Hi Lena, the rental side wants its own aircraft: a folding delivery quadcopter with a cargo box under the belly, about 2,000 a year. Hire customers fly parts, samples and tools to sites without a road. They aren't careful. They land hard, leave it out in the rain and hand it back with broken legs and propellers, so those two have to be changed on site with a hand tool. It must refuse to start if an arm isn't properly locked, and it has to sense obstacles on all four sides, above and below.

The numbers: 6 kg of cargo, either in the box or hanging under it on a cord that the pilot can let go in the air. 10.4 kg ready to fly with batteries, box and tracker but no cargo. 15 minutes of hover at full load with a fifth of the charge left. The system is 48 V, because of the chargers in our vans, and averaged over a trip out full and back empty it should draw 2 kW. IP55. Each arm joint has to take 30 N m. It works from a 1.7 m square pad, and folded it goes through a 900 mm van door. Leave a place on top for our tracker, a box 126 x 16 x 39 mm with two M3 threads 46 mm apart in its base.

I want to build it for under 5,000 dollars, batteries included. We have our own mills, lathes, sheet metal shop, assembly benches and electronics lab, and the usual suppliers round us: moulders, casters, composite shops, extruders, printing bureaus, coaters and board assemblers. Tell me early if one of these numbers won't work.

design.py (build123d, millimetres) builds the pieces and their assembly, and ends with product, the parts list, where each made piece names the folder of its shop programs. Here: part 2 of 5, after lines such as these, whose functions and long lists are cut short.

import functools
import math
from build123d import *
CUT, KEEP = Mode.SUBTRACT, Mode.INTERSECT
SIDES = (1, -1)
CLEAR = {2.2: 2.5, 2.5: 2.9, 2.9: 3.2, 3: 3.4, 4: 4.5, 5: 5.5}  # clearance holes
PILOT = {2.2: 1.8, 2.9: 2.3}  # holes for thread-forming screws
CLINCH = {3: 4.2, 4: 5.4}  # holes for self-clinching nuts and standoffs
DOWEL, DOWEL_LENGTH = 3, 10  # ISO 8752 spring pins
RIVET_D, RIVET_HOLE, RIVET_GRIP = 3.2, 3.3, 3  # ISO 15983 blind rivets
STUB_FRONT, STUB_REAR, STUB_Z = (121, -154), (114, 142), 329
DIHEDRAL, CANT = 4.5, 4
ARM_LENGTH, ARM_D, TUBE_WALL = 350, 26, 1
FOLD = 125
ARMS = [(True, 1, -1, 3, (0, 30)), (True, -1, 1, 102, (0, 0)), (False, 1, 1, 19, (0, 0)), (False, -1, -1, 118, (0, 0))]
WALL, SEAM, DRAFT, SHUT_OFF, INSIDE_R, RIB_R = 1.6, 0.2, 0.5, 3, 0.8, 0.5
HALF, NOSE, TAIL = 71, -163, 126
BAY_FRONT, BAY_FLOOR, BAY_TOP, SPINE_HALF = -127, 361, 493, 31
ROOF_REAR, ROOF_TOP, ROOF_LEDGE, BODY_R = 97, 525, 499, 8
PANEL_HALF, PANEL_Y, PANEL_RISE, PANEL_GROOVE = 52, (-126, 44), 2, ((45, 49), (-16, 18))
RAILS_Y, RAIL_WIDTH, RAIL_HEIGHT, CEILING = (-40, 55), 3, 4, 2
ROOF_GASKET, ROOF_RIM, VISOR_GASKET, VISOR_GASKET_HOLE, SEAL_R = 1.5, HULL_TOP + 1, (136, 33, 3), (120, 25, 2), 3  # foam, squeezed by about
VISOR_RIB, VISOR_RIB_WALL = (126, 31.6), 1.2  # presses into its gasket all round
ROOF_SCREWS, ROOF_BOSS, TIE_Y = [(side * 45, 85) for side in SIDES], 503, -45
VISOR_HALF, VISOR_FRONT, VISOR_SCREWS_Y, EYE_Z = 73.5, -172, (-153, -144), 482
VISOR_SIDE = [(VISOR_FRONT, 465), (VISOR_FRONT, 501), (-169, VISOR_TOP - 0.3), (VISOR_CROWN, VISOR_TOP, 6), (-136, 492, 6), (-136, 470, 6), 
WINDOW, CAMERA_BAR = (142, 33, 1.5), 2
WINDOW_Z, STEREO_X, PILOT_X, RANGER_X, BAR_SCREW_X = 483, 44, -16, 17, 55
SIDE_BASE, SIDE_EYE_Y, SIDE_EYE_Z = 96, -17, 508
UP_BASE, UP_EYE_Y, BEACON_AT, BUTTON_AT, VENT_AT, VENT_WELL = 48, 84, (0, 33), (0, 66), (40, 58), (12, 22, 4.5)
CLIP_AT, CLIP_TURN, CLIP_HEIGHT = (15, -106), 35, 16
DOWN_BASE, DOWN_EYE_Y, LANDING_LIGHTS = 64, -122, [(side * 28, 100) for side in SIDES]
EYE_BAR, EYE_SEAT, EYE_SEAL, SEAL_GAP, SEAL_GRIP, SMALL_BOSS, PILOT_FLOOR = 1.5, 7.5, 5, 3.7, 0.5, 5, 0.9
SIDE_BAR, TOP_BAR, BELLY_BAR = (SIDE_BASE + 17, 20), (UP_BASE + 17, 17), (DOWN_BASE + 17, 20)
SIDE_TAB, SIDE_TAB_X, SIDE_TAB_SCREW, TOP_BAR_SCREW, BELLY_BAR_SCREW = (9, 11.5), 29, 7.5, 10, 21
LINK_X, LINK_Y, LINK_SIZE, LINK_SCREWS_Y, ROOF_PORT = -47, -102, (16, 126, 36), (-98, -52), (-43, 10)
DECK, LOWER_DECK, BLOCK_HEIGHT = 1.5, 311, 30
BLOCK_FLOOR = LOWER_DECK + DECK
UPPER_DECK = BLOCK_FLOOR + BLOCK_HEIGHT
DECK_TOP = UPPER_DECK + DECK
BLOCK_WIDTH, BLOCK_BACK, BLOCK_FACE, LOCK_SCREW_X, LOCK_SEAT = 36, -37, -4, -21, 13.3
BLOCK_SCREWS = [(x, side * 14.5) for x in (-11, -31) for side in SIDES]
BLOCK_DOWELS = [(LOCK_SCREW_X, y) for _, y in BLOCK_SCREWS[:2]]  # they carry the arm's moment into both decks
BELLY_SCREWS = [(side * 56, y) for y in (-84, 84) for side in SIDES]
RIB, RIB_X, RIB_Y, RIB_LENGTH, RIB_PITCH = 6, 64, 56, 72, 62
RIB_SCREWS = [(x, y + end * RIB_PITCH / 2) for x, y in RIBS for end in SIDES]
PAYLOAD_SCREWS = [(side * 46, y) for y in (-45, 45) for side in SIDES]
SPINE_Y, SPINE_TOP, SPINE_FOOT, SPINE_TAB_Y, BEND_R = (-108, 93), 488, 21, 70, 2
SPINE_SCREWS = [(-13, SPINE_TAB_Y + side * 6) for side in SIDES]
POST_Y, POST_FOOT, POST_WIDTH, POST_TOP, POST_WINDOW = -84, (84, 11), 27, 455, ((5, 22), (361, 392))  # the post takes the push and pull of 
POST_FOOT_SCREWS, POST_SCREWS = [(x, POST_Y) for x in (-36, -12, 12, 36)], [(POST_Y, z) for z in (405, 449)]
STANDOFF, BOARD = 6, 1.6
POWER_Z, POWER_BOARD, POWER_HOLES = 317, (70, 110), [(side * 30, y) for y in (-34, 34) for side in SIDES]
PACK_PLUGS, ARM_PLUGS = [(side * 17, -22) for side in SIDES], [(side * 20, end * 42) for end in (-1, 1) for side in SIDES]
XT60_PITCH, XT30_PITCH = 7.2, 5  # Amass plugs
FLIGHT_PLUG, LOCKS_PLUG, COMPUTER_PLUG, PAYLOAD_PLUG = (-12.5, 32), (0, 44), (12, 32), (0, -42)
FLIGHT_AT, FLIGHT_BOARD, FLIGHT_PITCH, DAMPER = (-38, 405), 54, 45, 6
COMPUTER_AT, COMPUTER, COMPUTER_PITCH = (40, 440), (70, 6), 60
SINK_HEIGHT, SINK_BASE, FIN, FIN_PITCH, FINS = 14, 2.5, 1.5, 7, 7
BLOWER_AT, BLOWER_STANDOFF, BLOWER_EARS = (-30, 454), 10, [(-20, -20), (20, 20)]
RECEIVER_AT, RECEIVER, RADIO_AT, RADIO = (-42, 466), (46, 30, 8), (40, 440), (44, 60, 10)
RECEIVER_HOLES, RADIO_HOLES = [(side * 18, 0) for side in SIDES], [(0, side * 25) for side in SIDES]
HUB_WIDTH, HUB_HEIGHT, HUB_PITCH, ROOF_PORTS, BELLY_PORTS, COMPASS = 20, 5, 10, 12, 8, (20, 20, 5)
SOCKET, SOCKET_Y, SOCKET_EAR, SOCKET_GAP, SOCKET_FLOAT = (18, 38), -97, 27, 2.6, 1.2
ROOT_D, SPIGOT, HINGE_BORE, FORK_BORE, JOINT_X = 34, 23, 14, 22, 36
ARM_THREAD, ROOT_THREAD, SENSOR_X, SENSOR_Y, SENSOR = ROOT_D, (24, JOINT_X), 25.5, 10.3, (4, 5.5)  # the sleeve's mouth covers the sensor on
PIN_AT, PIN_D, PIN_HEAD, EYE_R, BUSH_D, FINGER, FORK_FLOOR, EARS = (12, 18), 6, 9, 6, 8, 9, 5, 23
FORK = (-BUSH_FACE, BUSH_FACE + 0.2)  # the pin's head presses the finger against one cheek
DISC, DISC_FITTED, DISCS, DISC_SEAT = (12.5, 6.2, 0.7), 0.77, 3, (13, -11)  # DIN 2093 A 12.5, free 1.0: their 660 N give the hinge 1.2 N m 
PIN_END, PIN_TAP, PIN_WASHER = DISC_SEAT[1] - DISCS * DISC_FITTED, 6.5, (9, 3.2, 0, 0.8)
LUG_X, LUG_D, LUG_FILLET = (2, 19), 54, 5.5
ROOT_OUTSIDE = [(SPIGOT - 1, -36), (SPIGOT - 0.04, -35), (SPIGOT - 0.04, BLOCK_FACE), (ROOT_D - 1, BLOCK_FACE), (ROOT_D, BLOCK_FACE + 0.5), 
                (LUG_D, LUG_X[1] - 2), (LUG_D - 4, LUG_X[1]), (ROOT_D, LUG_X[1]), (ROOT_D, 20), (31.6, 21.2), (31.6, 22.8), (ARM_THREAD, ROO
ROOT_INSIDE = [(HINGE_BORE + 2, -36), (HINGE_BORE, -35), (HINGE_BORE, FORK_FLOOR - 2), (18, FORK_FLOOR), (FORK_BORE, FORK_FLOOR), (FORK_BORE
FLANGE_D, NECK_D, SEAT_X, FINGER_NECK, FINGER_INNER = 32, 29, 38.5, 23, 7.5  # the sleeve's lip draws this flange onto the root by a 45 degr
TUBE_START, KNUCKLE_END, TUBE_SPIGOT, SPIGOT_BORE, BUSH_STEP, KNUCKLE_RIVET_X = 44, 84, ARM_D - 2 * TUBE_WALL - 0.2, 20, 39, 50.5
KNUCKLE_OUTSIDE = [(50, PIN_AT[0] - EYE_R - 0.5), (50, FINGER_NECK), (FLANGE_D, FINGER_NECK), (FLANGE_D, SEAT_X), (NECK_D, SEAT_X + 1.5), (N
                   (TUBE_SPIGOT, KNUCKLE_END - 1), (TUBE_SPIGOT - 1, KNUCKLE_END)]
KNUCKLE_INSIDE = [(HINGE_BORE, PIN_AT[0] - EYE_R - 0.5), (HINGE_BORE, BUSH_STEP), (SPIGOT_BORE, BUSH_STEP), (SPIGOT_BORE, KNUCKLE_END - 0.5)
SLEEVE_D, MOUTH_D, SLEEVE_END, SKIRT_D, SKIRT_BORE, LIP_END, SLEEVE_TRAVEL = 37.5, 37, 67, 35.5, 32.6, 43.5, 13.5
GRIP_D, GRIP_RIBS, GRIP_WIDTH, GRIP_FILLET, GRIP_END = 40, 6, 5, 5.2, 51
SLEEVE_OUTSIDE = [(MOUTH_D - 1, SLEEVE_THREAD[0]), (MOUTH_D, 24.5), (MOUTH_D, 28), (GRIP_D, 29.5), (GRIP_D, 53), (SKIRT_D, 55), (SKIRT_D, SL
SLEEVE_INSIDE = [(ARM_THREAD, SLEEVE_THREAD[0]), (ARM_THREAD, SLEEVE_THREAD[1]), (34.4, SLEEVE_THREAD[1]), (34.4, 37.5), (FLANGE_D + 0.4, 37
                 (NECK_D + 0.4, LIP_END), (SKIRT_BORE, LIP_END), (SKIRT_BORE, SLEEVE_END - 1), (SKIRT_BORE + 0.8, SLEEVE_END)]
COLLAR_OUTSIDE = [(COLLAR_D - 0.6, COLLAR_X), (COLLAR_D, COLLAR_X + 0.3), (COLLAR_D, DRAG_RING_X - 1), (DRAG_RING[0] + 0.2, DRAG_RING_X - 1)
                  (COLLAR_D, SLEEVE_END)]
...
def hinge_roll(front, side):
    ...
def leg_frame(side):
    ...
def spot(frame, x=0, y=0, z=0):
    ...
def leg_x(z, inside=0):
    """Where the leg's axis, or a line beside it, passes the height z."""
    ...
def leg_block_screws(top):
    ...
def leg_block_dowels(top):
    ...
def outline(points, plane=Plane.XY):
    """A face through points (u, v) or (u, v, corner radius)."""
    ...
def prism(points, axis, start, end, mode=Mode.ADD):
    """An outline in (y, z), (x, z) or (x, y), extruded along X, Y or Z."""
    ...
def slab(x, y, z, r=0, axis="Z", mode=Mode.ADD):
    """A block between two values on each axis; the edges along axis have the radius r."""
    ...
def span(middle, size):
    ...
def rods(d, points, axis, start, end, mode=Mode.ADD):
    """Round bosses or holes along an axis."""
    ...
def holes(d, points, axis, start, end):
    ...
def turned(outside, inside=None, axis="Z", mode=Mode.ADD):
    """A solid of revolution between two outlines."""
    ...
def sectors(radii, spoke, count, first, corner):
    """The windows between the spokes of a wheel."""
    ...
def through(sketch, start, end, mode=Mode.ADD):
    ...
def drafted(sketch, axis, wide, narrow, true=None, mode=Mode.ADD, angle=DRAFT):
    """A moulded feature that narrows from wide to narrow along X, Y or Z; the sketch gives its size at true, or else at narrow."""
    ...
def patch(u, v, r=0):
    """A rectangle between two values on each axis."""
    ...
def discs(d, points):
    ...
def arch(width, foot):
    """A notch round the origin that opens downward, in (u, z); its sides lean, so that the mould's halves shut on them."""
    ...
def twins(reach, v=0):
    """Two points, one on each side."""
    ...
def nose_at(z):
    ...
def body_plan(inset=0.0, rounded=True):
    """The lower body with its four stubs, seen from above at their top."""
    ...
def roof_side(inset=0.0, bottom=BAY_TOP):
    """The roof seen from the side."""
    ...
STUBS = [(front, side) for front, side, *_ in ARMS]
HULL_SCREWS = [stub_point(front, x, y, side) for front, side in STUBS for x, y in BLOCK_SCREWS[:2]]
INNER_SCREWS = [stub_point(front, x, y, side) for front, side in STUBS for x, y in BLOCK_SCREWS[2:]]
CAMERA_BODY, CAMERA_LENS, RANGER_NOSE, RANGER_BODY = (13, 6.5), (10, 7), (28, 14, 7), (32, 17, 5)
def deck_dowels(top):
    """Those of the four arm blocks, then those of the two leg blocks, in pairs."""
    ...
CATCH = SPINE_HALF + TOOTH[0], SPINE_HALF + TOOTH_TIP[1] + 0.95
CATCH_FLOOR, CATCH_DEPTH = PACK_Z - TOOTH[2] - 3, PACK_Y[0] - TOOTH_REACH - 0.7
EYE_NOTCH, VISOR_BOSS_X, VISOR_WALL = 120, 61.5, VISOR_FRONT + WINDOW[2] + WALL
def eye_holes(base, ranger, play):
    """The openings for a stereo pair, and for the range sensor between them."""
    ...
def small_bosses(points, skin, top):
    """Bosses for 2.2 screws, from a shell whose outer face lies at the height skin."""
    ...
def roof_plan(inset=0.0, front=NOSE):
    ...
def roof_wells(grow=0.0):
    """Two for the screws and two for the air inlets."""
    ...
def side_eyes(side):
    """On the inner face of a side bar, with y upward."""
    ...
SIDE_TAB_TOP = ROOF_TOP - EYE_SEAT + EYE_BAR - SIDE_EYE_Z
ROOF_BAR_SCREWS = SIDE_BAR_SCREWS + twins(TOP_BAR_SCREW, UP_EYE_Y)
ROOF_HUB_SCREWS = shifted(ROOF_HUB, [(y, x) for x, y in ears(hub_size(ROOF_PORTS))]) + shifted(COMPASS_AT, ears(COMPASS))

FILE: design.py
@functools.cache
def make_roof():
    panel, land = ROOF_TOP + PANEL_RISE, ROOF_TOP - EYE_SEAT + EYE_BAR + SEAL_GAP
    with BuildPart() as roof:
        prism(roof_side(), "X", -HALF - 1, HALF + 1)
        drafted(roof_plan(front=NOSE - 20), "Z", BAY_TOP, panel, ROOF_RIM, KEEP)
        fillet([e for e in roof.edges() if e.bounding_box().min.Z > ROOF_LEDGE - 0.1], 3.5)
        split(bisect_by=Plane.XY.offset(ROOF_RIM))
        drafted(roof_plan(), "Z", ROOF_RIM, ROOF_LEDGE, ROOF_RIM)  # the ledge under the visor's lip
        add(roof_panel())
        fillet(roof.edges(Select.NEW), INSIDE_R)
        add(roof_room(), mode=CUT)
        add(roof_wells(WALL))
        add(roof_wells(), mode=CUT)
        holes(CLEAR[2.9], ROOF_SCREWS, "Z", ROOF_BOSS, ROOF_BOSS + WALL)
        for side in SIDES:
            extrude(side_eyes(side) * eye_holes(SIDE_BASE, True, 0.4), amount=10, mode=CUT)
            holes(12, shifted((SIDE_EYE_Y, SIDE_EYE_Z), twins(SIDE_BASE / 2)), "X", side * (HALF - 0.4), side * HALF)
            for k in (-1, 0, 1):  # the air inlet's slotted floor
                slab(span(side * VENT_AT[0], 10), span(VENT_AT[1] + 6.5 * k, 4), (ROOF_TOP - 7, ROOF_TOP), 1.5, mode=CUT)
        slab(span(0, TOP_BAR[0] + 1), span(UP_EYE_Y, TOP_BAR[1] + 1), (land, ROOF_TOP - 1), 3)
        through(Pos(0, UP_EYE_Y) * eye_holes(UP_BASE, False, 0.4), land, ROOF_TOP, CUT)
        holes(13, twins(UP_BASE / 2, UP_EYE_Y), "Z", ROOF_TOP - 0.6, ROOF_TOP)
        small_bosses(ROOF_BAR_SCREWS, ROOF_TOP, ROOF_TOP - EYE_SEAT + EYE_BAR)
        small_bosses(ROOF_HUB_SCREWS, panel, panel - WALL - HUB_HEIGHT)
        holes(12.2, [BEACON_AT, BUTTON_AT], "Z", ROOF_TOP - 5, panel)
        holes(8.2, [ROOF_PORT], "Z", ROOF_TOP - 5, panel)
        slab(*PANEL_GROOVE, (panel - 0.5, panel), 1.9, mode=CUT)
        holes(CLEAR[3], [(LINK_X, y) for y in LINK_SCREWS_Y] + [CLIP_AT], "Z", ROOF_TOP - 5, panel)
    return roof.part


def roof_panel(inset=0.0):
    with BuildPart() as panel:
        prism(roof_side(inset - PANEL_RISE, ROOF_LEDGE - 2), "X", -HALF, HALF)
        slab(span(0, 2 * (PANEL_HALF - inset)), (PANEL_Y[0] + inset, PANEL_Y[1] - inset), (ROOF_LEDGE + 5, ROOF_TOP + 5), 9 - inset, mode=KEEP)
        fillet([edge for edge in panel.edges() if edge.bounding_box().min.Z > ROOF_LEDGE + 6], INSIDE_R)
    return panel.part


def roof_room(inset=WALL):
    with BuildPart() as room:
        prism(roof_side(inset), "X", -HALF, HALF)
        drafted(roof_plan(inset, NOSE - 20), "Z", BAY_TOP, ROOF_TOP, ROOF_RIM, KEEP)
        fillet([e for e in room.edges() if e.bounding_box().min.Z > ROOF_LEDGE - 0.1], 3.5 - inset)
        add(roof_panel(inset))
    return room.part


def roof_gasket_outline():
    """Runs round the hull's top and over the latches' channels; the visor's gasket closes it in front."""
    edge, notch, tab, inner = HALF - SEAM, EYE_NOTCH / 2, CATCH[0] - 5, HALF - 5
    outside = [(notch, NOSE + SEAM), (edge, NOSE + SEAM, BODY_R), (edge, ROOF_REAR - SEAM, BODY_R)]
    inside = [(notch, CATCH_DEPTH - 5, 3), (tab, CATCH_DEPTH - 5, 3), (tab, BAY_FRONT + 5, 3), (inner, BAY_FRONT + 5, 3), (inner, ROOF_REAR - 4, 4)]
    return both_sides(outside) + both_sides(inside)[::-1]


def make_roof_gasket():
    with BuildPart() as gasket:
        prism(roof_gasket_outline(), "Z", 0, ROOF_GASKET)
    return gasket.part


def visor_room(grow=0.0):
    """Takes the nose and the roof's ledge, which the visor's lip holds down."""
    front, lip = VISOR_WALL - grow, ROOF_LEDGE + grow
    side = [(nose_at(440) - 0.1 - grow, 440), (nose_at(461) - 0.1 - grow, 461.2 - grow), (front, 465 - grow, INSIDE_R), (front, lip - 0.05, RIB_R), (-155.2, lip + 0.1), (-150, 506), (-120, 506), (-120, 440)]
    with BuildPart() as room:
        drafted(outline(both_sides([(HALF + 0.1 + grow + lean(BAY_TOP - z), z) for z in (430, 510)])), "Y", -120, VISOR_FRONT, NOSE + BODY_R)
        prism(side, "X", -VISOR_HALF, VISOR_HALF, KEEP)
    return room.part


@functools.cache
def make_visor():
    with BuildPart() as visor:
        prism(VISOR_SIDE, "X", -VISOR_HALF, VISOR_HALF)
        add(visor_room(), mode=CUT)
        outer, inner = (patch(span(0, VISOR_RIB[0] - 2 * inset), span(EYE_Z, VISOR_RIB[1] - 2 * inset), SEAL_R - inset) for inset in (0, VISOR_RIB_WALL))
        drafted(outer - inner, "Y", VISOR_WALL - 0.5, NOSE - VISOR_GASKET[2] * 0.7)
        fillet(visor.edges(Select.NEW), RIB_R)
        slab(span(0, WINDOW[0] + 0.4), (VISOR_FRONT - 1, VISOR_FRONT + WINDOW[2]), span(WINDOW_Z, WINDOW[1] + 0.4), 1.2, "Y", CUT)
        holes(15, twins(STEREO_X, EYE_Z), "Y", VISOR_FRONT, NOSE)
        holes(25, [(PILOT_X, EYE_Z)], "Y", VISOR_FRONT, NOSE)
        slab(span(RANGER_X, RANGER_NOSE[0]), (VISOR_FRONT, NOSE), span(EYE_Z, RANGER_NOSE[1]), 6.5, "Y", CUT)
        drafted(discs(SMALL_BOSS, twins(BAR_SCREW_X, EYE_Z)), "Y", VISOR_WALL - 0.5, NOSE)  # for the camera bar
        holes(PILOT[2.2], twins(BAR_SCREW_X, EYE_Z), "Y", VISOR_WALL + 0.2, NOSE)
        for side in SIDES:
            slab((side * (VISOR_HALF - 0.9), side * 75), (VISOR_SCREWS_Y[0] - 4.5, VISOR_SCREWS_Y[1] + 4.5), span(EYE_Z, 9), 4, "X", CUT)
        holes(CLEAR[2.9], [(y, EYE_Z) for y in VISOR_SCREWS_Y], "X", -75, 75)
    return visor.part


def frame_gasket(size, hole):
    with BuildPart() as gasket:
        slab(span(0, size[0]), span(0, size[1]), (0, size[2]), SEAL_R)
        slab(span(0, hole[0]), span(0, hole[1]), (0, size[2]), hole[2], mode=CUT)
    return gasket.part


def make_visor_gasket():
    """Frames the camera bar on the nose and the roof's ledge."""
    return frame_gasket(VISOR_GASKET, VISOR_GASKET_HOLE)


def make_visor_window():
    with BuildPart() as window:
        slab(span(0, WINDOW[0]), span(0, WINDOW[1]), (0, WINDOW[2]), 1)
        holes(25, [(PILOT_X, EYE_Z - WINDOW_Z)], "Z", 0, WINDOW[2])
    return window.part


def make_camera_bar():
    """Keeps the stereo pair in line."""
    with BuildPart() as bar:
        slab(span(0, 119), span(0, 20), (0, CAMERA_BAR), 2)
        holes(CAMERA_LENS[0] + 0.3, [(side * STEREO_X, 0) for side in SIDES], "Z", 0, CAMERA_BAR)
        holes(14.3, [(PILOT_X, 0)], "Z", 0, CAMERA_BAR)
        holes(CLEAR[2.2], [(side * BAR_SCREW_X, 0) for side in SIDES], "Z", 0, CAMERA_BAR)
        slab(span(RANGER_X, RANGER_NOSE[0] + 0.3), span(0, RANGER_NOSE[1] + 0.3), (0, CAMERA_BAR), 7, mode=CUT)
    return bar.part


def eye_bar(size, base, ranger, screws=()):
    with BuildPart() as bar:
        slab(span(0, size[0]), span(0, size[1]), (0, EYE_BAR), 2)
        through(eye_holes(base, ranger, 0.3), 0, EYE_BAR, CUT)
        if screws:
            holes(CLEAR[2.2], screws, "Z", 0, EYE_BAR)
    return bar.part


def make_side_bar():
    """Two tabs are bent inward, under the roof's bosses."""
    top, root = SIDE_TAB_TOP, SIDE_TAB_TOP - BEND_R - 2 * EYE_BAR
    with BuildPart() as bar:
        add(eye_bar(SIDE_BAR, SIDE_BASE, True))
        for x, _ in twins(SIDE_TAB_X):
            slab(span(x, SIDE_TAB[0] + 4), (root, top), (0, EYE_BAR), mode=CUT)
            prism([(root, EYE_BAR), (top, EYE_BAR, BEND_R + EYE_BAR), (top, -SIDE_TAB[1]), (top - EYE_BAR, -SIDE_TAB[1]), (top - EYE_BAR, 0, BEND_R), (root, 0)], "X", *span(x, SIDE_TAB[0]))
        holes(CLEAR[2.2], twins(SIDE_TAB_X, -SIDE_TAB_SCREW), "Y", root, top)
    return bar.part


def make_top_bar():
    return eye_bar(TOP_BAR, UP_BASE, False, twins(TOP_BAR_SCREW))


def make_belly_bar():
    return eye_bar(BELLY_BAR, DOWN_BASE, True, twins(BELLY_BAR_SCREW))


def eye_seal(size, base, ranger, bosses=()):
    """Grips the sensors' noses."""
    with BuildPart() as seal:
        slab(span(0, size[0]), span(0, size[1]), (0, EYE_SEAL), SEAL_R)
        through(eye_holes(base, ranger, -SEAL_GRIP), 0, EYE_SEAL, CUT)
        if bosses:
            holes(SMALL_BOSS + 0.5, bosses, "Z", 0, EYE_SEAL)
    return seal.part


def make_side_seal():
    return eye_seal(SIDE_BAR, SIDE_BASE, True)


def make_top_seal():
    return eye_seal(TOP_BAR, UP_BASE, False, twins(TOP_BAR_SCREW))


def make_belly_seal():
    return eye_seal(BELLY_BAR, DOWN_BASE, True, twins(BELLY_BAR_SCREW))


# ======== Frame
def deck_blank(z):
    """The outline that both decks share, cut back for the leg sockets at the height z."""
    with BuildSketch() as sketch:
        add(body_plan(WALL + 0.3))
        for front, side in STUBS:
            with Locations(Pos(0, 0, -STUB_Z) * stub_frame(front, side) * Pos(4, 0)):
                Rectangle(20, 50, mode=CUT)
        with Locations(*[(side * (leg_x(z, LEG_FLAT + 1) + 20), 0) for side in SIDES]):
            RectangleRounded(40, 35, 2, mode=CUT)
        with Locations((0, NOSE), (0, TAIL + 5)):
            RectangleRounded(76, 26, 5, mode=CUT)
    return sketch.sketch


def make_lower_deck():
    with BuildPart() as deck:
        through(deck_blank(BLOCK_FLOOR), 0, DECK)
        for x, y in ((span(0, 96), (-136, -76)), (span(0, 88), (80, 110)), *((span(0, POWER_BOARD[0] + 3), y) for y in ((-58, -41), (-27, 27), (41, 65)))):
            slab(x, y, (0, DECK), 7, mode=CUT)
        holes(DOWEL, deck_dowels(False), "Z", 0, DECK)
        holes(CLEAR[3], HULL_SCREWS + INNER_SCREWS + RIB_SCREWS, "Z", 0, DECK)
        holes(CLEAR[4], [(side * x, y) for side in SIDES for x, y in leg_block_screws(False)], "Z", 0, DECK)
        holes(CLINCH[3], BELLY_SCREWS + POWER_HOLES, "Z", 0, DECK)
        holes(CLINCH[4], PAYLOAD_SCREWS, "Z", 0, DECK)
    return deck.part


def make_upper_deck():
    with BuildPart() as deck:
        through(deck_blank(UPPER_DECK + DECK), 0, DECK)
        for x, y in ((span(0, 104), (-136, -96)), (span(0, 68), (-60, 54)), (span(0, 92), (86, 106))):
            slab(x, y, (0, DECK), 8, mode=CUT)
        holes(DOWEL, deck_dowels(True), "Z", 0, DECK)
        holes(CLEAR[3], HULL_SCREWS + INNER_SCREWS + RIB_SCREWS + POST_FOOT_SCREWS, "Z", 0, DECK)
        holes(9, [spot(arm_frame(*stub), LOCK_SCREW_X, 0, LOCK_SEAT + 2)[:2] for stub in STUBS], "Z", 0, DECK)
        holes(CLEAR[4], [(side * x, y) for side in SIDES for x, y in leg_block_screws(True)], "Z", 0, DECK)
        holes(CLINCH[3], SPINE_SCREWS, "Z", 0, DECK)
    return deck.part


RIB_TAP, RIB_DRILL = 8, 10


def rib_outline():
    with BuildSketch() as sketch:
        Rectangle(RIB_LENGTH, BLOCK_HEIGHT)
        with GridLocations(29, 0, 2, 1):
            RectangleRounded(23, BLOCK_HEIGHT - 10, 5, mode=CUT)
    return sketch.sketch


def make_deck_rib():
    """Stands between the decks and carries the shear from the arms to the legs, the batteries and the payload."""
    with BuildPart() as rib:
        through(rib_outline(), 0, RIB)
        points = [(end * RIB_PITCH / 2, RIB / 2) for end in SIDES]
        for side in SIDES:
            holes(2.5, points, "Y", side * BLOCK_HEIGHT / 2, side * (BLOCK_HEIGHT / 2 - RIB_DRILL))
            holes(3, points, "Y", side * BLOCK_HEIGHT / 2, side * (BLOCK_HEIGHT / 2 - RIB_TAP))  # M3
    return rib.part


POST_TAP, POST_DRILL = 7.5, 9


def post_outline():
    """In (x, z): a foot across the upper deck, and a tapering post beside the spine plate."""
    half, foot = POST_FOOT[0] / 2, DECK_TOP + POST_FOOT[1]
    with BuildSketch() as sketch:
        add(outline([(-half, DECK_TOP), (half, DECK_TOP), (half, foot, 2), (POST_WIDTH, foot, 1), (POST_WIDTH, POST_WINDOW[1][1], 20), (12, POST_TOP, 2), (DECK / 2, POST_TOP), (DECK / 2, foot, 0.5), (-half, foot, 2)]))
        add(patch(*POST_WINDOW, 3), mode=CUT)
    return sketch.sketch


def make_socket_post():
    with BuildPart() as post:
        through(post_outline(), 0, RIB)
        for d, depth in ((2.5, POST_DRILL), (3, POST_TAP)):  # M3
            holes(d, [(x, RIB / 2) for x, _ in POST_FOOT_SCREWS], "Y", DECK_TOP, DECK_TOP + depth)
            holes(d, [(z, RIB / 2) for _, z in POST_SCREWS], "X", DECK / 2, DECK / 2 + depth)
    return post.part


LEFT_STANDOFFS = shifted(COMPUTER_AT, square(COMPUTER_PITCH)) + shifted(BLOWER_AT, BLOWER_EARS)
RIGHT_STANDOFFS = shifted(FLIGHT_AT, square(FLIGHT_PITCH)) + shifted(RECEIVER_AT, RECEIVER_HOLES) + shifted(RADIO_AT, RADIO_HOLES)
SOCKET_BOLTS = [(SOCKET_Y, PACK_Z + side * SOCKET_EAR) for side in SIDES]
SPINE_TAB, SPINE_EDGE = 24, DECK_TOP + POST_FOOT[1] + 1
SPINE_WINDOWS = [((-4, 82), (364, 398)), ((20, 60), (424, 456)), ((-50, -26), (390, 412))]

def make_spine_plate():
    half = DECK / 2
    with BuildPart() as plate:
        slab(span(0, DECK), SPINE_Y, (SPINE_EDGE, SPINE_TOP), 5, "X")
        prism([(half, SPINE_EDGE), (half, DECK_TOP, BEND_R + DECK), (-SPINE_FOOT, DECK_TOP), (-SPINE_FOOT, DECK_TOP + DECK), (-half, DECK_TOP + DECK, BEND_R), (-half, SPINE_EDGE)], "Y", *span(SPINE_TAB_Y, SPINE_TAB))
        for y, z in SPINE_WINDOWS:
            slab(span(0, DECK), y, z, 6, "X", CUT)
        holes(CLINCH[3], LEFT_STANDOFFS + RIGHT_STANDOFFS, "X", -half, half)
        holes(CLEAR[3], SOCKET_BOLTS + POST_SCREWS, "X", -half, half)
        holes(CLEAR[3], SPINE_SCREWS, "Z", DECK_TOP, DECK_TOP + DECK)
    return plate.part


BLOCK_SIDE = [(BLOCK_BACK, BLOCK_FLOOR - STUB_Z), (0, BLOCK_FLOOR - STUB_Z), (0, UPPER_DECK - STUB_Z), (BLOCK_BACK, UPPER_DECK - STUB_Z)]
BLOCK_TAP = 9


def make_arm_block():
    """Lies level between the decks; its face and bore rise with the arm."""
    rising = Rot(0, -DIHEDRAL, 0)
    with BuildPart() as block:
        prism(BLOCK_SIDE, "Y", *span(0, BLOCK_WIDTH))
        with Locations(rising * Pos(BLOCK_FACE + 10, 0, 0)):
            Box(20, 50, 50, mode=CUT)
        with Locations(rising * Pos(BLOCK_FACE, 0, 0) * Rot(0, 90, 0)):
            CounterSinkHole(SPIGOT / 2, SPIGOT / 2 + 0.5, 45, 90)
        with Locations(rising * Pos(LOCK_SCREW_X, 0, LOCK_SEAT)):
            Cylinder(4, 5, align=(Align.CENTER, Align.CENTER, Align.MIN), mode=CUT)
            Cylinder(4.1 / 2, 8, mode=CUT)
        holes(2.5, BLOCK_SCREWS, "Z", -20, 20)
        holes(DOWEL, BLOCK_DOWELS, "Z", -20, 20)
        for (_, z), inward in ((BLOCK_SIDE[0], 1), (BLOCK_SIDE[2], -1)):
            holes(3, BLOCK_SCREWS, "Z", z, z + inward * BLOCK_TAP)
    return block.part


LEG_CHEEK, LEG_CHANNEL, LEG_BACK = LEG_REBATE + 0.2, LEG_TONGUE + 0.04, LEG_FLAT + LEG_BLOCK[0]
LEG_BLOCK_SIDE = [(leg_x(z, inside), z) for z, inside in ((BLOCK_FLOOR, LEG_CHEEK), (UPPER_DECK, LEG_CHEEK), (UPPER_DECK, LEG_BACK), (BLOCK_FLOOR, LEG_BACK))]
LEG_BLOCK_TAP, LEG_BLOCK_DRILL, LEG_COUNTERBORE = 7.5, 9.5, 9


def make_leg_block():
    with BuildPart() as block:
        prism(LEG_BLOCK_SIDE, "Y", *span(0, LEG_BLOCK[1]))
        with Locations(leg_frame(1) * Pos(-LEG_FLAT, 0, LEG_SCREWS_Z[0])):
            Box(10, LEG_CHANNEL, 60, align=(Align.MIN, Align.CENTER, Align.CENTER), mode=CUT)
        with Locations(*[leg_frame(1) * Pos(-LEG_BACK, 0, z) * Rot(0, -90, 0) for z in LEG_SCREWS_Z]):
            CounterBoreHole(CLEAR[5] / 2, LEG_COUNTERBORE / 2, LEG_BACK - LEG_SCREW_SEAT, LEG_BLOCK[0] + 1)
        for top, z, inward in ((True, UPPER_DECK, -1), (False, BLOCK_FLOOR, 1)):
            holes(3.3, leg_block_screws(top), "Z", z, z + inward * LEG_BLOCK_DRILL)
            holes(4, leg_block_screws(top), "Z", z, z + inward * LEG_BLOCK_TAP)
            holes(DOWEL, leg_block_dowels(top), "Z", z, z + inward * LEG_BLOCK_DRILL)
    return block.part


def make_heat_sink():
    with BuildPart() as sink:
        slab(span(0, COMPUTER[0]), span(0, COMPUTER[0]), (0, SINK_BASE))
        with GridLocations(0, FIN_PITCH, 1, FINS):
            Box(COMPUTER[0], FIN, SINK_HEIGHT, align=(Align.CENTER, Align.CENTER, Align.MIN))
        holes(CLEAR[3], square(COMPUTER_PITCH), "Z", 0, SINK_BASE)
    return sink.part


def make_power_board():
    with BuildPart() as board:
        slab(span(0, POWER_BOARD[0]), span(0, POWER_BOARD[1]), (0, BOARD), 3)
        holes(3.2, POWER_HOLES, "Z", 0, BOARD)
        for d, pitch, plugs in ((4.5, XT60_PITCH, PACK_PLUGS), (2.7, XT30_PITCH, [COMPUTER_PLUG]), (1.9, XT30_PITCH, ARM_PLUGS + [PAYLOAD_PLUG])):
            holes(d, [(x + side * pitch / 2, y) for x, y in plugs for side in SIDES], "Z", 0, BOARD)
    return board.part


def make_flight_board():
    with BuildPart() as board:
        slab(span(0, FLIGHT_BOARD), span(0, FLIGHT_BOARD), (0, BOARD), 3)
        holes(3.2, square(FLIGHT_PITCH), "Z", 0, BOARD)
    return board.part


# ======== Hinge and arm
def lock_holes(front):
    """One for the left and one for the right corner, from z toward y."""
    return [hinge_roll(front, side) for side in SIDES]


def lug_outline():
    """What stays of the turned collar, in (y, z)."""
    with BuildSketch() as lug:
        Circle(ROOT_D / 2)
        Rectangle(LUG_D / 2 + 1, EARS, align=(Align.MIN, Align.CENTER))
        fillet([v for v in lug.vertices() if 1 < v.X < ROOT_D / 2 and abs(abs(v.Y) - EARS / 2) < 0.01], LUG_FILLET)
    return lug.sketch


def make_hinge_root(front=True):
    with BuildPart() as root:
        rods(ROOT_D, [(0, 0)], "X", ROOT_OUTSIDE[0][1], JOINT_X)
        extrude(Plane.YZ.offset(LUG_X[0]) * lug_outline(), amount=LUG_X[1] - LUG_X[0])
        turned(ROOT_OUTSIDE, None, "X", KEEP)
        turned(ROOT_INSIDE, None, "X", CUT)
        slab((FORK_FLOOR, JOINT_X), (0, LUG_D), FORK, mode=CUT)
        holes(PIN_D, [PIN_AT], "Z", -EARS / 2, 0)
        holes(PIN_HEAD, [PIN_AT], "Z", 0, ROOT_D / 2)
        holes(DISC_SEAT[0], [PIN_AT], "Z", -ROOT_D / 2, DISC_SEAT[1])
        holes(SENSOR[0] + 0.1, [(SENSOR_X, 0)], "Y", -ROOT_D / 2, 0)
        with Locations(*[Pos(LOCK_SCREW_X, 0, 0) * Rot(-roll, 0, 0) * Pos(0, 0, 9) for roll in lock_holes(front)]):
            Cylinder(2, 6, mode=CUT)  # M4
    return root.part


def make_rear_hinge_root():
    return make_hinge_root(False)


def finger_outline():
    """The knuckle's finger; its heel lies on the floor of the fork when the arm is folded."""
    (x, y), turn, reach = PIN_AT, 180 - FOLD, PIN_AT[0] - FORK_FLOOR
    heel = [(x + reach * cos(turn) + t * sin(turn), y + reach * sin(turn) - t * cos(turn)) for t in (3, 6)]
    foot = x + y - FINGER_INNER - EYE_R / cos(45)
    return [(JOINT_X, FINGER_INNER), (foot, FINGER_INNER), (x + EYE_R * cos(225), y + EYE_R * sin(225)), PIN_AT, (x + EYE_R * cos(70), y + EYE_R * sin(70)), *heel, (FINGER_NECK, y), (JOINT_X, y)]


def make_hinge_knuckle():
    with BuildPart() as knuckle:
        prism(finger_outline(), "Z", *span(0, FINGER))
        rods(2 * EYE_R, [PIN_AT], "Z", *span(0, FINGER))
        rods(ARM_THREAD + 4, [(0, 0)], "X", JOINT_X, KNUCKLE_END)
        turned(KNUCKLE_OUTSIDE, KNUCKLE_INSIDE, "X", KEEP)
        holes(BUSH_D, [PIN_AT], "Z", *span(0, FINGER))
        holes(RIVET_HOLE, [(KNUCKLE_RIVET_X, 0)], "Z", -ARM_D, ARM_D)
    return knuckle.part


def grip_outline():
    """The sleeve's ribs, seen along the arm."""
    with BuildSketch() as grip:
        Circle(SLEEVE_D / 2)
        with PolarLocations(SLEEVE_D / 2, GRIP_RIBS):
            Rectangle(12, GRIP_WIDTH)
        fillet([v for v in grip.vertices() if abs(math.hypot(v.X, v.Y) - SLEEVE_D / 2) < 0.01], GRIP_FILLET)
    return grip.sketch


def make_lock_sleeve():
    """A union nut: it runs on the root's thread, and its lip draws the knuckle home."""
    with BuildPart() as sleeve:
        extrude(Plane.YZ * grip_outline(), amount=GRIP_END)
        rods(GRIP_D + 12, [(0, 0)], "X", GRIP_END, SLEEVE_END)
        turned(SLEEVE_OUTSIDE, SLEEVE_INSIDE, "X", KEEP)
    return sleeve.part


def make_stop_collar():
    with BuildPart() as collar:
        turned(COLLAR_OUTSIDE, COLLAR_INSIDE, "X")
    return collar.part


def make_hinge_pin():
    with BuildPart() as pin:
        turned(PIN_OUTSIDE)
        holes(2.5, [(0, 0)], "Z", PIN_END, PIN_END + PIN_TAP + 1.5)
        holes(3, [(0, 0)], "Z", PIN_END, PIN_END + PIN_TAP)  # M3
    return pin.part


def tube_twist(k):
    """From the motor's axis to the knuckle's rivets; with the mount's rivets they set the motor's cant."""
    front, side, sense, *_ = ARMS[k]
    return hinge_roll(front, side) - sense * CANT


def make_arm_tube(k):
    with BuildPart() as tube:
        rods(ARM_D, [(0, 0)], "X", TUBE_START - ARM_LENGTH, TUBE_END)
        holes(ARM_D - 2 * TUBE_WALL, [(0, 0)], "X", -ARM_LENGTH, TUBE_END)
        holes(RIVET_HOLE, [(MOUNT_RIVET_X, 0)], "Y", -ARM_D, ARM_D)
        with Locations(Pos(KNUCKLE_RIVET_X - ARM_LENGTH, 0, 0) * Rot(tube_twist(k), 0, 0)):
            Cylinder(RIVET_HOLE / 2, 2 * ARM_D, mode=CUT)
    return tube.part


# ======== Pod and motor
def make_motor_mount():
    foot = BASE_TOP + MOUNT_FOOT
    with BuildPart() as mount:
        prism(MOUNT_OUTLINE + [(x, -y, *r) for x, y, *r in reversed(MOUNT_OUTLINE)], "Z", BASE_TOP, foot)
        slab(MOUNT_X, span(0, MOUNT_D), (foot, 0))
        rods(MOUNT_D, [(0, 0)], "X", MOUNT_NECK, MOUNT_X[1])
        rods(7, ESC_HOLES, "Z", foot, ESC_Z)
        turned([(ARM_D + 1.2, MOUNT_NECK), (ARM_D + 0.2, MOUNT_NECK + 0.5), (ARM_D + 0.2, TUBE_END), (22, TUBE_END), (22, MOUNT_X[1])], None, "X", CUT)
        holes(BEARING_TUBE, [(0, 0)], "Z", BASE_TOP, foot)
        holes(CLEAR[4], MOTOR_SCREWS, "Z", BASE_TOP, foot)
        holes(2.5, ESC_HOLES, "Z", BASE_TOP, ESC_Z)  # M2.5
        holes(RIVET_HOLE, [(MOUNT_RIVET_X, 0)], "Y", -MOUNT_D, MOUNT_D)
    return mount.part


def make_pod_boot():
    """Blends the tube into the pod; its apron covers the pod's notch under the tube."""
    with BuildPart() as boot:
        rods(POD_D + SEAM + 2.6, [(0, 0)], "Z", POD_FOOT + SEAM, 0)
        slab((MOUNT_NECK, 0), span(0, MOUNT_D + 6), (POD_FOOT, 0), mode=KEEP)
        turned(BOOT_OUTSIDE, None, "X")
        add(boot_room(), mode=CUT)
    return boot.part


def boot_room():
    """The pod, the mount's neck and the tube."""
    with BuildPart() as room:
        rods(POD_D + SEAM, [(0, 0)], "Z", 2 * POD_FOOT, 2 * POD_TOP)
        turned([(ARM_D + 0.3, MOUNT_NECK - 5), (ARM_D + 0.4, MOUNT_NECK), (MOUNT_D + 0.2, MOUNT_NECK), (MOUNT_D + 0.9, MOUNT_X[1])], None, "X")
    return room.part


def make_motor_base():
    with BuildPart() as base:
        turned(BASE_OUTSIDE, BASE_INSIDE)
        through(sectors(BASE_WINDOWS, BASE_SPOKE, 4, 45, 3.5), BASE_UNDER, BASE_TOP, CUT)
        holes(BASE_HOLE, around(BASE_HOLES_R, BASE_HOLES), "Z", BASE_END, BASE_TOP)
        holes(4, MOTOR_SCREWS, "Z", BASE_UNDER, BASE_TOP)  # M4
    return base.part


HUB_SCREWS = around(HUB_SCREW_R, 4, 45)


def make_bell():
    with BuildPart() as bell:
        turned(BELL_OUTSIDE, BELL_INSIDE)
        turned([(2 * BELL_POCKET[1], z) for z in (BELL_FLOOR, BELL_SEAT)], [(2 * BELL_POCKET[0], z) for z in (BELL_FLOOR, BELL_SEAT)], mode=CUT)
        through(sectors(BELL_WINDOWS, BELL_SPOKE, 6, 0, 3.5), BELL_UNDER, BELL_FLOOR, CUT)
        holes(3, HUB_SCREWS, "Z", BELL_UNDER, BELL_SEAT)  # M3
    return bell.part


def make_motor_shaft():
    with BuildPart() as shaft:
        turned(SHAFT_OUTSIDE)
    return shaft.part


def make_bearing_spacer():
    with BuildPart() as spacer:
        turned(SPACER_OUTSIDE, SPACER_INSIDE)
    return spacer.part


def make_shaft_spacer():
    outside, bore, length = SHAFT_SPACER
    with BuildPart() as spacer:
        turned([(outside, 0), (outside, length)], [(bore, 0), (bore, length)])
    return spacer.part


def make_motor_board():
    with BuildPart() as board:
        rods(2 * ESC_R, [(0, 0)], "Z", 0, BOARD)
        slab((-ESC_R, ESC_BACK), span(0, 2 * ESC_R), (0, BOARD), mode=CUT)
        holes(2.7, ESC_HOLES, "Z", 0, BOARD)
        holes(3, PHASE_PADS + SUPPLY_PADS, "Z", 0, BOARD)
    return board.part


LAMP_POSTS = [(0, z - LAMP_Z) for z in MAST_SCREWS_Z]
POST_SEAT, POD_WELL, MAST_SEAT = ESC_Z + BOARD + 2, 5.5, POD_D / 2 - WALL - 1


def pod_skin(inset=0.0):
    """The pod's drafted wall up to its rounded shoulder."""
    return [(POD_D - 2 * inset, POD_FOOT), (POD_D - 2 * inset - 2 * lean(POD_TOP - inset - POD_FOOT, POD_DRAFT), POD_TOP - inset, POD_R - inset)]


def pod_room(inset=WALL):
    with BuildPart() as room:
        turned(pod_skin(inset) + [(61, POD_TOP - inset), (59, POD_TOP - inset - 1)])
        extrude(Plane.YZ.offset(-POD_D / 2 - 2) * arch(MOUNT_D + 0.4, POD_FOOT), amount=12, dir=(1, 0, 0))
    return room.part


def pod_body():
    with BuildPart() as body:
        turned(pod_skin() + [(58, POD_TOP), (57, POD_TOP - 1), (21, POD_TOP - 1), (20, POD_TOP - 0.3)])
    return body.part


def make_pod_cover():
    with BuildPart() as cover:
        add(pod_body())
        add(pod_room(), mode=CUT)
        turned([(40, POD_TOP - WALL - 1.6), (41.2, POD_TOP - WALL - 0.9)], [(24, POD_TOP - WALL - 1.6), (22.8, POD_TOP - WALL - 0.9)])
        through(sectors((14, 18), 6, 4, 45, 1.5), POD_TOP - 1.8, POD_TOP, CUT)  # blind, so that no rain reaches the board
        drafted(discs(POD_WELL + 2.4, ESC_HOLES), "Z", POD_TOP - 2, POST_SEAT - 0.6)  # posts onto the motor board
        rods(6.4, ESC_HOLES, "Z", ESC_Z + BOARD, POST_SEAT)
        drafted(discs(POD_WELL, ESC_HOLES), "Z", POD_TOP, POST_SEAT, mode=CUT)
        holes(CLEAR[2.5], ESC_HOLES, "Z", ESC_Z, POST_SEAT)
        drafted(patch((MAST_SEAT, MAST_SEAT + 1.2), span(0, 8)), "Z", POD_TOP - 7, MAST_SCREWS_Z[0] - 4, 1)  # seat of the mast's screws
        holes(CLEAR[3], [(0, z) for z in MAST_SCREWS_Z], "X", 35, POD_D)
        holes(3.5, [(0, LAMP_LEAD_Z)], "X", 35, POD_D)  # lamp lead
        holes(4, [(COAX_X, 0)], "Z", POD_TOP - 5, POD_TOP)  # antenna lead
    return cover.part


def mast_foot():
    """The saddle on the pod, the lamp's recess and the holes that both kinds of mast share."""
    add(pod_body(), mode=CUT)
    drafted(patch(span(0, LAMP[0] + 0.4), span(LAMP_Z, LAMP[1] + 0.4), 4), "X", GNSS_X + GNSS_D / 2, LAMP_X, mode=CUT)
    holes(LAMP_POST[0] + 0.3, [(0, z) for z in MAST_SCREWS_Z], "X", MAST_SEAT, LAMP_X)
    holes(3.5, [(0, LAMP_LEAD_Z)], "X", MAST_SEAT, LAMP_X)


def mast_at(z):
    """Its back, its outer edge and its width at a height above the knee."""
    t = (z - MAST_KNEE[1]) / (MAST_TIP[1] - MAST_KNEE[1])
    return [a + t * (b - a) for a, b in (MAST_BACK, (MAST_KNEE[0], MAST_TIP[0]), MAST_WIDTHS)]


def mast_section(z, inset=0.0):
    back, front, width = mast_at(z)
    return patch((back + inset, front - inset), span(0, width - 2 * inset), MAST_R - inset)


def mast_top(inset=0.0):
    return Plane(origin=(MAST_TIP[0], 0, MAST_TIP[1] - inset), z_dir=(-sin(MAST_SLOPE), 0, cos(MAST_SLOPE)))


def mast_room(inset=MAST_WALL):
    """Open at the foot, where it drains."""
    with BuildPart() as room:
        loft([Pos(0, 0, z) * mast_section(z, inset) for z in (MAST_WAIST, MAST_TIP[1] + 1)], ruled=True)
        split(bisect_by=mast_top(inset), keep=Keep.BOTTOM)
        fillet(room.faces().sort_by(Axis.Z)[-1].edges(), 2.5 - inset)
        drafted(mast_section(MAST_WAIST, inset), "Z", MAST_FOOT[1] - 1, MAST_WAIST)
    return room.part


def make_antenna_mast():
    foot = patch((MAST_BACK[0], MAST_FOOT[0]), span(0, MAST_WIDTHS[0] - 0.8), MAST_R)
    with BuildPart() as mast:
        loft([Pos(0, 0, MAST_FOOT[1]) * foot] + [Pos(0, 0, z) * mast_section(z) for z in (MAST_KNEE[1], MAST_TIP[1] + 1)], ruled=True)
        split(bisect_by=mast_top(), keep=Keep.BOTTOM)
        fillet(mast.faces().sort_by(Axis.Z)[-1].edges(), 2.5)
        add(mast_room(), mode=CUT)
        mast_foot()
    return mast.part


def bracket_room(inset=MAST_WALL):
    """Open at the top. The helix stands on its floor over the pod and on a ledge over the lamp."""
    front, bore, floor = LAMP_X + 0.25 - inset, GNSS_D - 3 - 2 * inset, GNSS_CONE[1] + inset
    with BuildPart() as room:
        with Locations((GNSS_X, 0)):
            add(bracket_bowl([(GNSS_CONE[0] - 1.3 * inset, floor, INSIDE_R), (bore, floor + 8), (bore + 0.2, GNSS_Z[1] + 3)]))
        drafted(patch((front, GNSS_X + GNSS_D), span(0, LAMP[0] + 0.6 + 2 * inset)), "Z", 0, POD_TOP + inset, GNSS_Z[0], CUT)
        drafted(patch((GNSS_X - 5, front), span(0, BRACKET_WIDTH - 2 * inset), INSIDE_R), "Z", GNSS_Z[1], MAST_FOOT[1] + inset, GNSS_Z[0])
        turned(pod_skin(-inset), mode=CUT)
    return room.part


def bracket_bowl(profile):
    with BuildPart() as bowl:
        turned(profile)
    return bowl.part


def make_antenna_bracket():
    spigot = GNSS_D - 2 * RADOME_WALL - SEAM  # for the radome
    with BuildPart() as room:
        add(bracket_room())
        floors = room.edges().filter_by(GeomType.CIRCLE).filter_by_position(Axis.Z, *span(GNSS_Z[0], 0.1)).filter_by(lambda edge: edge.radius < GNSS_D / 2)
        fillet(floors + room.edges().group_by(Axis.Z)[0], RIB_R)
    with BuildPart() as bracket:
        prism([(GNSS_X - 9, MAST_FOOT[1]), (*MAST_FOOT, 2), MAST_KNEE, (MAST_KNEE[0], GNSS_Z[0]), (GNSS_X - 9, GNSS_Z[0])], "Y", -BRACKET_WIDTH, BRACKET_WIDTH)
        drafted(patch((0, POD_D), span(0, BRACKET_WIDTH)), "Z", GNSS_Z[0], MAST_FOOT[1], GNSS_Z[0], KEEP)
        with Locations((GNSS_X, 0)):
            add(bracket_bowl([GNSS_CONE, (GNSS_D, GNSS_Z[0]), (GNSS_D, GNSS_Z[1]), (spigot, GNSS_Z[1]), (spigot - 0.1, GNSS_Z[1] + 3)]))
        add(room.part, mode=CUT)
        holes(4, [(COAX_X, 0)], "Z", POD_TOP - 4, GNSS_Z[1])
        mast_foot()
    return bracket.part


def radome_body(inset=0.0):
    height = GNSS_Z[2] - GNSS_Z[1] - inset
    with BuildPart() as body:
        turned([(GNSS_D - 2 * inset, 0), (GNSS_D - 2 * inset - 2 * lean(height), height, 2 - inset)])
    return body.part


def make_radome():
    with BuildPart() as radome:
        add(radome_body())
        add(radome_body(RADOME_WALL), mode=CUT)
    return radome.part


# ======== Propeller
BLADE_PIVOTS = [(side * BLADE_PIVOT, 0) for side in SIDES]


def hub_outline():
    with BuildSketch() as sketch:
        SlotCenterToCenter(2 * BLADE_PIVOT, HUB_BLOCK[1])
    return sketch.sketch


def make_hub():
    with BuildPart() as hub:
        through(hub_outline(), -HUB_PLATE, 0)
        slab(span(0, HUB_BLOCK[0]), span(0, HUB_BLOCK[1]), (-HUB_PLATE - BUSH_LENGTH, -HUB_PLATE), HUB_BLOCK_R)
        holes(SHAFT_D, [(0, 0)], "Z", -20, 0)
        holes(HUB_RECESS[0], [(0, 0)], "Z", -HUB_RECESS[1], 0)
        holes(CLEAR[3], HUB_SCREWS, "Z", -20, 0)
        holes(BLADE_PIN, BLADE_PIVOTS, "Z", -HUB_PLATE, 0)
        holes(BLADE_PIN_HEAD[0] + 0.5, BLADE_PIVOTS, "Z", -BLADE_PIN_HEAD[1] - 0.2, 0)
    return hub.part


def make_hub_plate():
    with BuildPart() as plate:
        through(hub_outline(), 0, LOWER_PLATE)
        holes(CLEAR[3], HUB_SCREWS, "Z", 0, LOWER_PLATE)
        holes(BLADE_SPIGOT, BLADE_PIVOTS, "Z", 0, LOWER_PLATE)
    return plate.part


def make_blade_bush():
    with BuildPart() as bush:
        turned(BLADE_BUSH_OUTSIDE)
        holes(3.3, [(0, 0)], "Z", -LOWER_PLATE, BLADE_PIN_DRILL)
        holes(4, [(0, 0)], "Z", -LOWER_PLATE, BLADE_PIN_TAP)  # M4
    return bush.part

def blade_stations(count=73):
    """The rows at even steps, on smooth curves through the given ones that leave the root straight."""
    rows = BLADE_ROWS
    rates = [[(v - u) / (b[0] - a[0]) for u, v in zip(a, b)] for a, b in zip(rows, rows[1:])]
    slopes = [(1, 0, 0, 0, 0, 0), *([2 * p * q / (p + q) if p * q > 0 else 0 for p, q in zip(a, b)] for a, b in zip(rates, rates[1:])), rates[-1]]
    for i in range(count):
        x = rows[0][0] + (rows[-1][0] - rows[0][0]) * i / (count - 1)
        k = max(j for j in range(len(rows) - 1) if rows[j][0] <= x)
        h = rows[k + 1][0] - rows[k][0]
        t = (x - rows[k][0]) / h
        yield [(1 + 2 * t) * (1 - t) ** 2 * a + t * (1 - t) ** 2 * h * p + t * t * (3 - 2 * t) * b + t * t * (t - 1) * h * q for a, b, p, q in zip(rows[k], rows[k + 1], slopes[k], slopes[k + 1])]


def airfoil(row, face, sense=1):
    """Points from the leading to the trailing edge: face 1 is the back, -1 the underside, 0 the camber line."""
    x, ahead, behind, twist, thickness, edge = row
    points, rise, draft = [], lean(max(x - BLADE_FLAT, 0), PRECONE), abs(face) * lean(edge / 2)
    for t in CHORD_POINTS:
        along = ahead - draft - t * (ahead + behind - 2 * draft)
        camber = CAMBER * (ahead + behind) * min(twist / 7, 1) * 4 * t * (1 - t)
        half = edge / 2 + (thickness - edge) / 2 * 2.6 * math.sqrt(t) * (1 - t)
        points.append((x, sense * along * cos(twist), rise + along * sin(twist) + camber + face * half))
    return points


def airfoil_curve(points):
    return Edge.make_spline(points, parameters=CHORD_POINTS)


def eye_outline(r, length):
    with BuildSketch() as sketch:
        Circle(r)
        Rectangle(length, 2 * r, align=(Align.MIN, Align.CENTER))
    return sketch.sketch


def make_blade_root():
    with BuildPart() as root:
        for side in SIDES:
            drafted(eye_outline(BLADE_EYE_R, 2 * BLADE_FLAT), "Z", 0, side * BLADE_ROOT / 2, true=0)
        split(bisect_by=Plane.YZ.offset(BLADE_FLAT), keep=Keep.BOTTOM)
        holes(8.1, [(0, 0)], "Z", *span(0, BLADE_ROOT))
    return root.part


def blade_section(row):
    back, camber, under = (airfoil(row, face) for face in (1, 0, -1))
    trailing = [Edge.make_line(back[-1], camber[-1]), Edge.make_line(camber[-1], under[-1])]
    leading = [Edge.make_line(under[0], camber[0]), Edge.make_line(camber[0], back[0])]
    return Face(Wire([airfoil_curve(back), *trailing, airfoil_curve(under), *leading]))


def blade_pockets():
    """What cores the root out; the floors follow the blade's back, one skin under it."""
    r = BLADE_BOSS_R + BLADE_GROOVE / 2
    with BuildSketch() as grooves:
        SlotArc(Edge.make_circle(r, start_angle=90, end_angle=90 + BLADE_GROOVE_WRAP), BLADE_GROOVE)
        SlotCenterPoint((BLADE_CORED / 2, r), (0, r), BLADE_GROOVE)
        mirror(about=Plane.XZ)
    with BuildSketch() as plan:
        Rectangle(BLADE_CORED, 2 * (BLADE_BOSS_R - BLADE_RIB), align=(Align.MIN, Align.CENTER))
        Circle(BLADE_BOSS_R, mode=CUT)
        fillet(plan.vertices(), BLADE_POCKET_R)
        add(grooves.sketch)
    neck = [row for row in blade_stations() if row[0] < BLADE_CORED + BLADE_EYE_R]
    eye = [(2 * BLADE_FLAT - x, *neck[0][1:]) for x, *_ in neck[:0:-1] if x < 3 * BLADE_FLAT]  # the root's section, at the same steps inward
    sections = [Pos(0, 0, -BLADE_SKIN) * blade_section(row) for row in eye + neck]
    with BuildPart() as pockets:
        drafted(plan.sketch, "Z", -BLADE_ROOT, BLADE_ROOT, true=0)
        loft(sections, mode=KEEP)
        fillet([edge for face in pockets.faces() if face.normal_at().Z > 0.5 for edge in face.edges()], RIB_R)
    return pockets.part


@functools.cache
def make_anticlockwise_blade():
    """It turns anticlockwise, seen from above."""
    with BuildPart() as blade:
        loft([blade_section(row) for row in blade_stations()])
        add(make_blade_root())
        add(blade_pockets(), mode=CUT)
    return blade.part


def make_clockwise_blade():
    with BuildPart() as blade:
        mirror(make_anticlockwise_blade(), Plane.XZ)
    return blade.part


# A blade folds until its flank meets a corner of the hub's block.
_corner = (HUB_BLOCK[0] / 2 - HUB_BLOCK_R - BLADE_PIVOT, HUB_BLOCK[1] / 2 - HUB_BLOCK_R)
BLADE_FOLD = round(math.degrees(math.atan2(_corner[1], _corner[0]) - math.asin((BLADE_EYE_R + HUB_BLOCK_R) / math.hypot(*_corner))), 1)


# ======== Legs
LEG_TAP, LEG_DRILL = 11.5, 14


def make_leg_socket():
    with BuildPart() as socket:
        turned(SOCKET_OUTSIDE, SOCKET_INSIDE)
        slab((-20, -LEG_FLAT), span(0, 40), (LEG_FLAT_START, 370), mode=CUT)
        for side in SIDES:
            prism([(side * LEG_TONGUE / 2, 370), (side * LEG_TONGUE / 2, LEG_FLAT_START, REBATE_R), (side * 20, LEG_FLAT_START), (side * 20, 370)], "X", -20, -LEG_REBATE, CUT)
        holes(4.2, [(0, z) for z in LEG_SCREWS_Z], "X", -LEG_FLAT, LEG_DRILL - LEG_FLAT)
        holes(5, [(0, z) for z in LEG_SCREWS_Z], "X", -LEG_FLAT, LEG_TAP - LEG_FLAT)
        holes(4, [(0, LEG_PIN_Z)], "Y", -20, 20)
    return socket.part


def make_leg_ferrule():
    with BuildPart() as ferrule:
        turned(FERRULE_OUTSIDE, FERRULE_INSIDE)
        slab(span(0, FERRULE_SLOT), span(0, 30), (LEG_PIN_Z - 3, 340), mode=CUT)  # straddles the socket's pin
        holes(DOWEL, [(0, STRUT_PIN_Z)], "X", -LEG_D, LEG_D)  # this pin and the tee's bolt set the skid straight
    return ferrule.part


def nut_flats():
    """Eight flats for the hand."""
    return outline(around(NUT_FLATS / 2 / cos(22.5), 8, 22.5))


def make_leg_nut():
    with BuildPart() as nut:
        turned(LEG_NUT_OUTSIDE, LEG_NUT_INSIDE)
        extrude(nut_flats(), amount=LEG_NUT_OUTSIDE[-1][1], mode=KEEP)
    return nut.part


def make_strut():
    with BuildPart() as tube:
        turned([(LEG_D, z) for z in STRUT_Z], [(LEG_D - 2 * TUBE_WALL, z) for z in STRUT_Z])
        holes(3.1, [(0, TEE_BOLT)], "X", -LEG_D, LEG_D)
        holes(DOWEL, [(0, STRUT_PIN_Z)], "X", -LEG_D, LEG_D)
    return tube.part


def make_skid():
    with BuildPart() as tube:
        rods(LEG_D, [(0, 0)], "Y", 3 - SKID_HALF, SKID_HALF - 3)
        holes(LEG_D - 2 * TUBE_WALL, [(0, 0)], "Y", -SKID_HALF, SKID_HALF)
    return tube.part


def tee_socket():
    """The strut's bore; under the strut's seat it is cored down to the sleeve's wall."""
    with BuildPart() as socket:
        drafted(discs(LEG_D - 2 * TUBE_WALL, [(0, 0)]), "Z", STRUT_Z[0], 0, STRUT_Z[0])
        holes(TEE_D - 1, [(0, 0)], "Y", *span(0, TEE_LENGTH))
        turned([(TEE_BORE, STRUT_Z[0]), (TEE_BORE + 0.4, TEE_TOP - 0.5), (TEE_BORE + 1.4, TEE_TOP)])
    return socket.part


def make_skid_tee():
    with BuildPart() as tee:
        rods(TEE_D, [(0, 0)], "Y", *span(0, TEE_LENGTH))
        chamfer(tee.edges().filter_by(GeomType.CIRCLE), 1)
        for z, across, along in TEE_BLEND:
            with BuildSketch(Plane.XY.offset(z)):
                Ellipse(across / 2, along / 2)
        loft()
        turned([(TEE_D - 1, TEE_BLEND[-1][0] - 2), (TEE_D + 1, TEE_BLEND[-1][0] - 1), (TEE_D + 1, TEE_TOP - 1), (TEE_D - 1, TEE_TOP)])
        for end in span(0, TEE_LENGTH):
            drafted(discs(TEE_BORE, [(0, 0)]), "Y", end, 0, mode=CUT)
        add(tee_socket(), mode=CUT)
        holes(CLEAR[3], [(0, TEE_BOLT)], "X", -TEE_D, TEE_D)
        for side in SIDES:
            holes(7, [(0, TEE_BOLT)], "X", side * (TEE_D / 2 - 0.5), side * TEE_D)
    return tee.part


def make_skid_cap_room():
    with BuildPart() as room:
        turned([(LEG_D + 0.6, 0), (LEG_D - 0.4, 1), (LEG_D - 0.4, CAP_LENGTH - 3)])  # grips the skid
    return room.part


def make_skid_cap():
    with BuildPart() as cap:
        turned([(CAP_D, 0), (CAP_D, CAP_LENGTH, 3)])
        add(make_skid_cap_room(), mode=CUT)
    return cap.part


# ======== Battery
def cell_at(column, row):
    return CELL_MIDDLE + (column - 3) * CELL_PITCH, (1.5 - row) * CELL_PITCH


# Thirteen pairs in series: aft along the upper two rows, forward along the lower two
PAIRS = [(column, (0, 1)) for column in range(7)] + [(column, (2, 3)) for column in range(6, 0, -1)]
CELLS = [cell_at(column, row) for column, rows in PAIRS for row in rows]
LATCH_Y = PACK_Y[0] + PACK_WALL
SPRING_Y = LATCH_Y + LATCH_PLATE - lean(PACK_SEAM - SPRING_X)
SPRING_SEAT = SPRING_Y + SPRING_LENGTH
LATCH_PIVOT = (LATCH_X[0], LATCH_Y + 3)
LATCH_STOP = LATCH_PIVOT[1] + (LATCH_X[1] - LATCH_X[0]) * sin(LATCH_SWING) + (LATCH_Y + LATCH_PLATE - LATCH_PIVOT[1]) * cos(LATCH_SWING)
PLUG_SCREWS, LID_SEAT, LID_LIP = [(SOCKET_Y, side * PLUG_EAR) for side in SIDES], PACK_SEAM + 2, PACK_SEAM - 1.5
GROOVE_FLOOR = BAY_TOP - RAIL_HEIGHT - PACK_Z - RAIL_PLAY
FORK_GAP, FORK_LAND = RAIL_WIDTH + 2 * (RAIL_PLAY + PACK_WALL), GROOVE_FLOOR - PACK_WALL  # the holders' forks fit the backs of the case's grooves


def pack_outline(inset=0.0):
    return patch((PACK_Y[0] + inset, PACK_Y[1] - inset), span(0, 2 * (PACK_HALF - inset)), PACK_R - inset)


def pack_grooves(grow=0.0):
    """They run on the hull's rails."""
    bottom = GROOVE_FLOOR - grow
    with BuildPart() as grooves:
        for side in SIDES:
            for y in RAILS_Y:
                drafted(patch(span(y, RAIL_WIDTH + 2 * (RAIL_PLAY + grow)), (side * bottom, side * (PACK_HALF + 2))), "X", -1, 39 + grow, 0)
    return grooves.part


def pack_corners(grow):
    """The screw bosses, run into the corners so that the mould needs no thin steel behind them."""
    r, middle = PACK_BOSS + grow, sum(PACK_Y) / 2
    with BuildSketch() as corners:
        for y, z in PACK_SCREWS:
            with Locations((y + math.copysign(r, y - middle), z + math.copysign(r, z))):
                RectangleRounded(4 * r, 4 * r, r)
    return corners.sketch


def pack_room(inset=PACK_WALL):
    (y, z), middle, boss = PACK_SCREWS[2], sum(PACK_Y) / 2, PACK_BOSS + inset - PACK_WALL
    corner = [(y - middle - boss, PACK_HALF - inset, PACK_COVE), (y - middle - boss, z - boss, boss), (PACK_Y[1] - middle - inset, z - boss, PACK_COVE)]
    mouth = Pos(middle, 0) * outline(both_sides(corner + [(u, -v, r) for u, v, r in reversed(corner)]))
    with BuildPart() as room:
        drafted(mouth, "X", PACK_SEAM, inset, PACK_SEAM)
        fillet(room.edges().group_by(Axis.X)[0], INSIDE_R)
        add(pack_grooves(inset), mode=CUT)
    return room.part
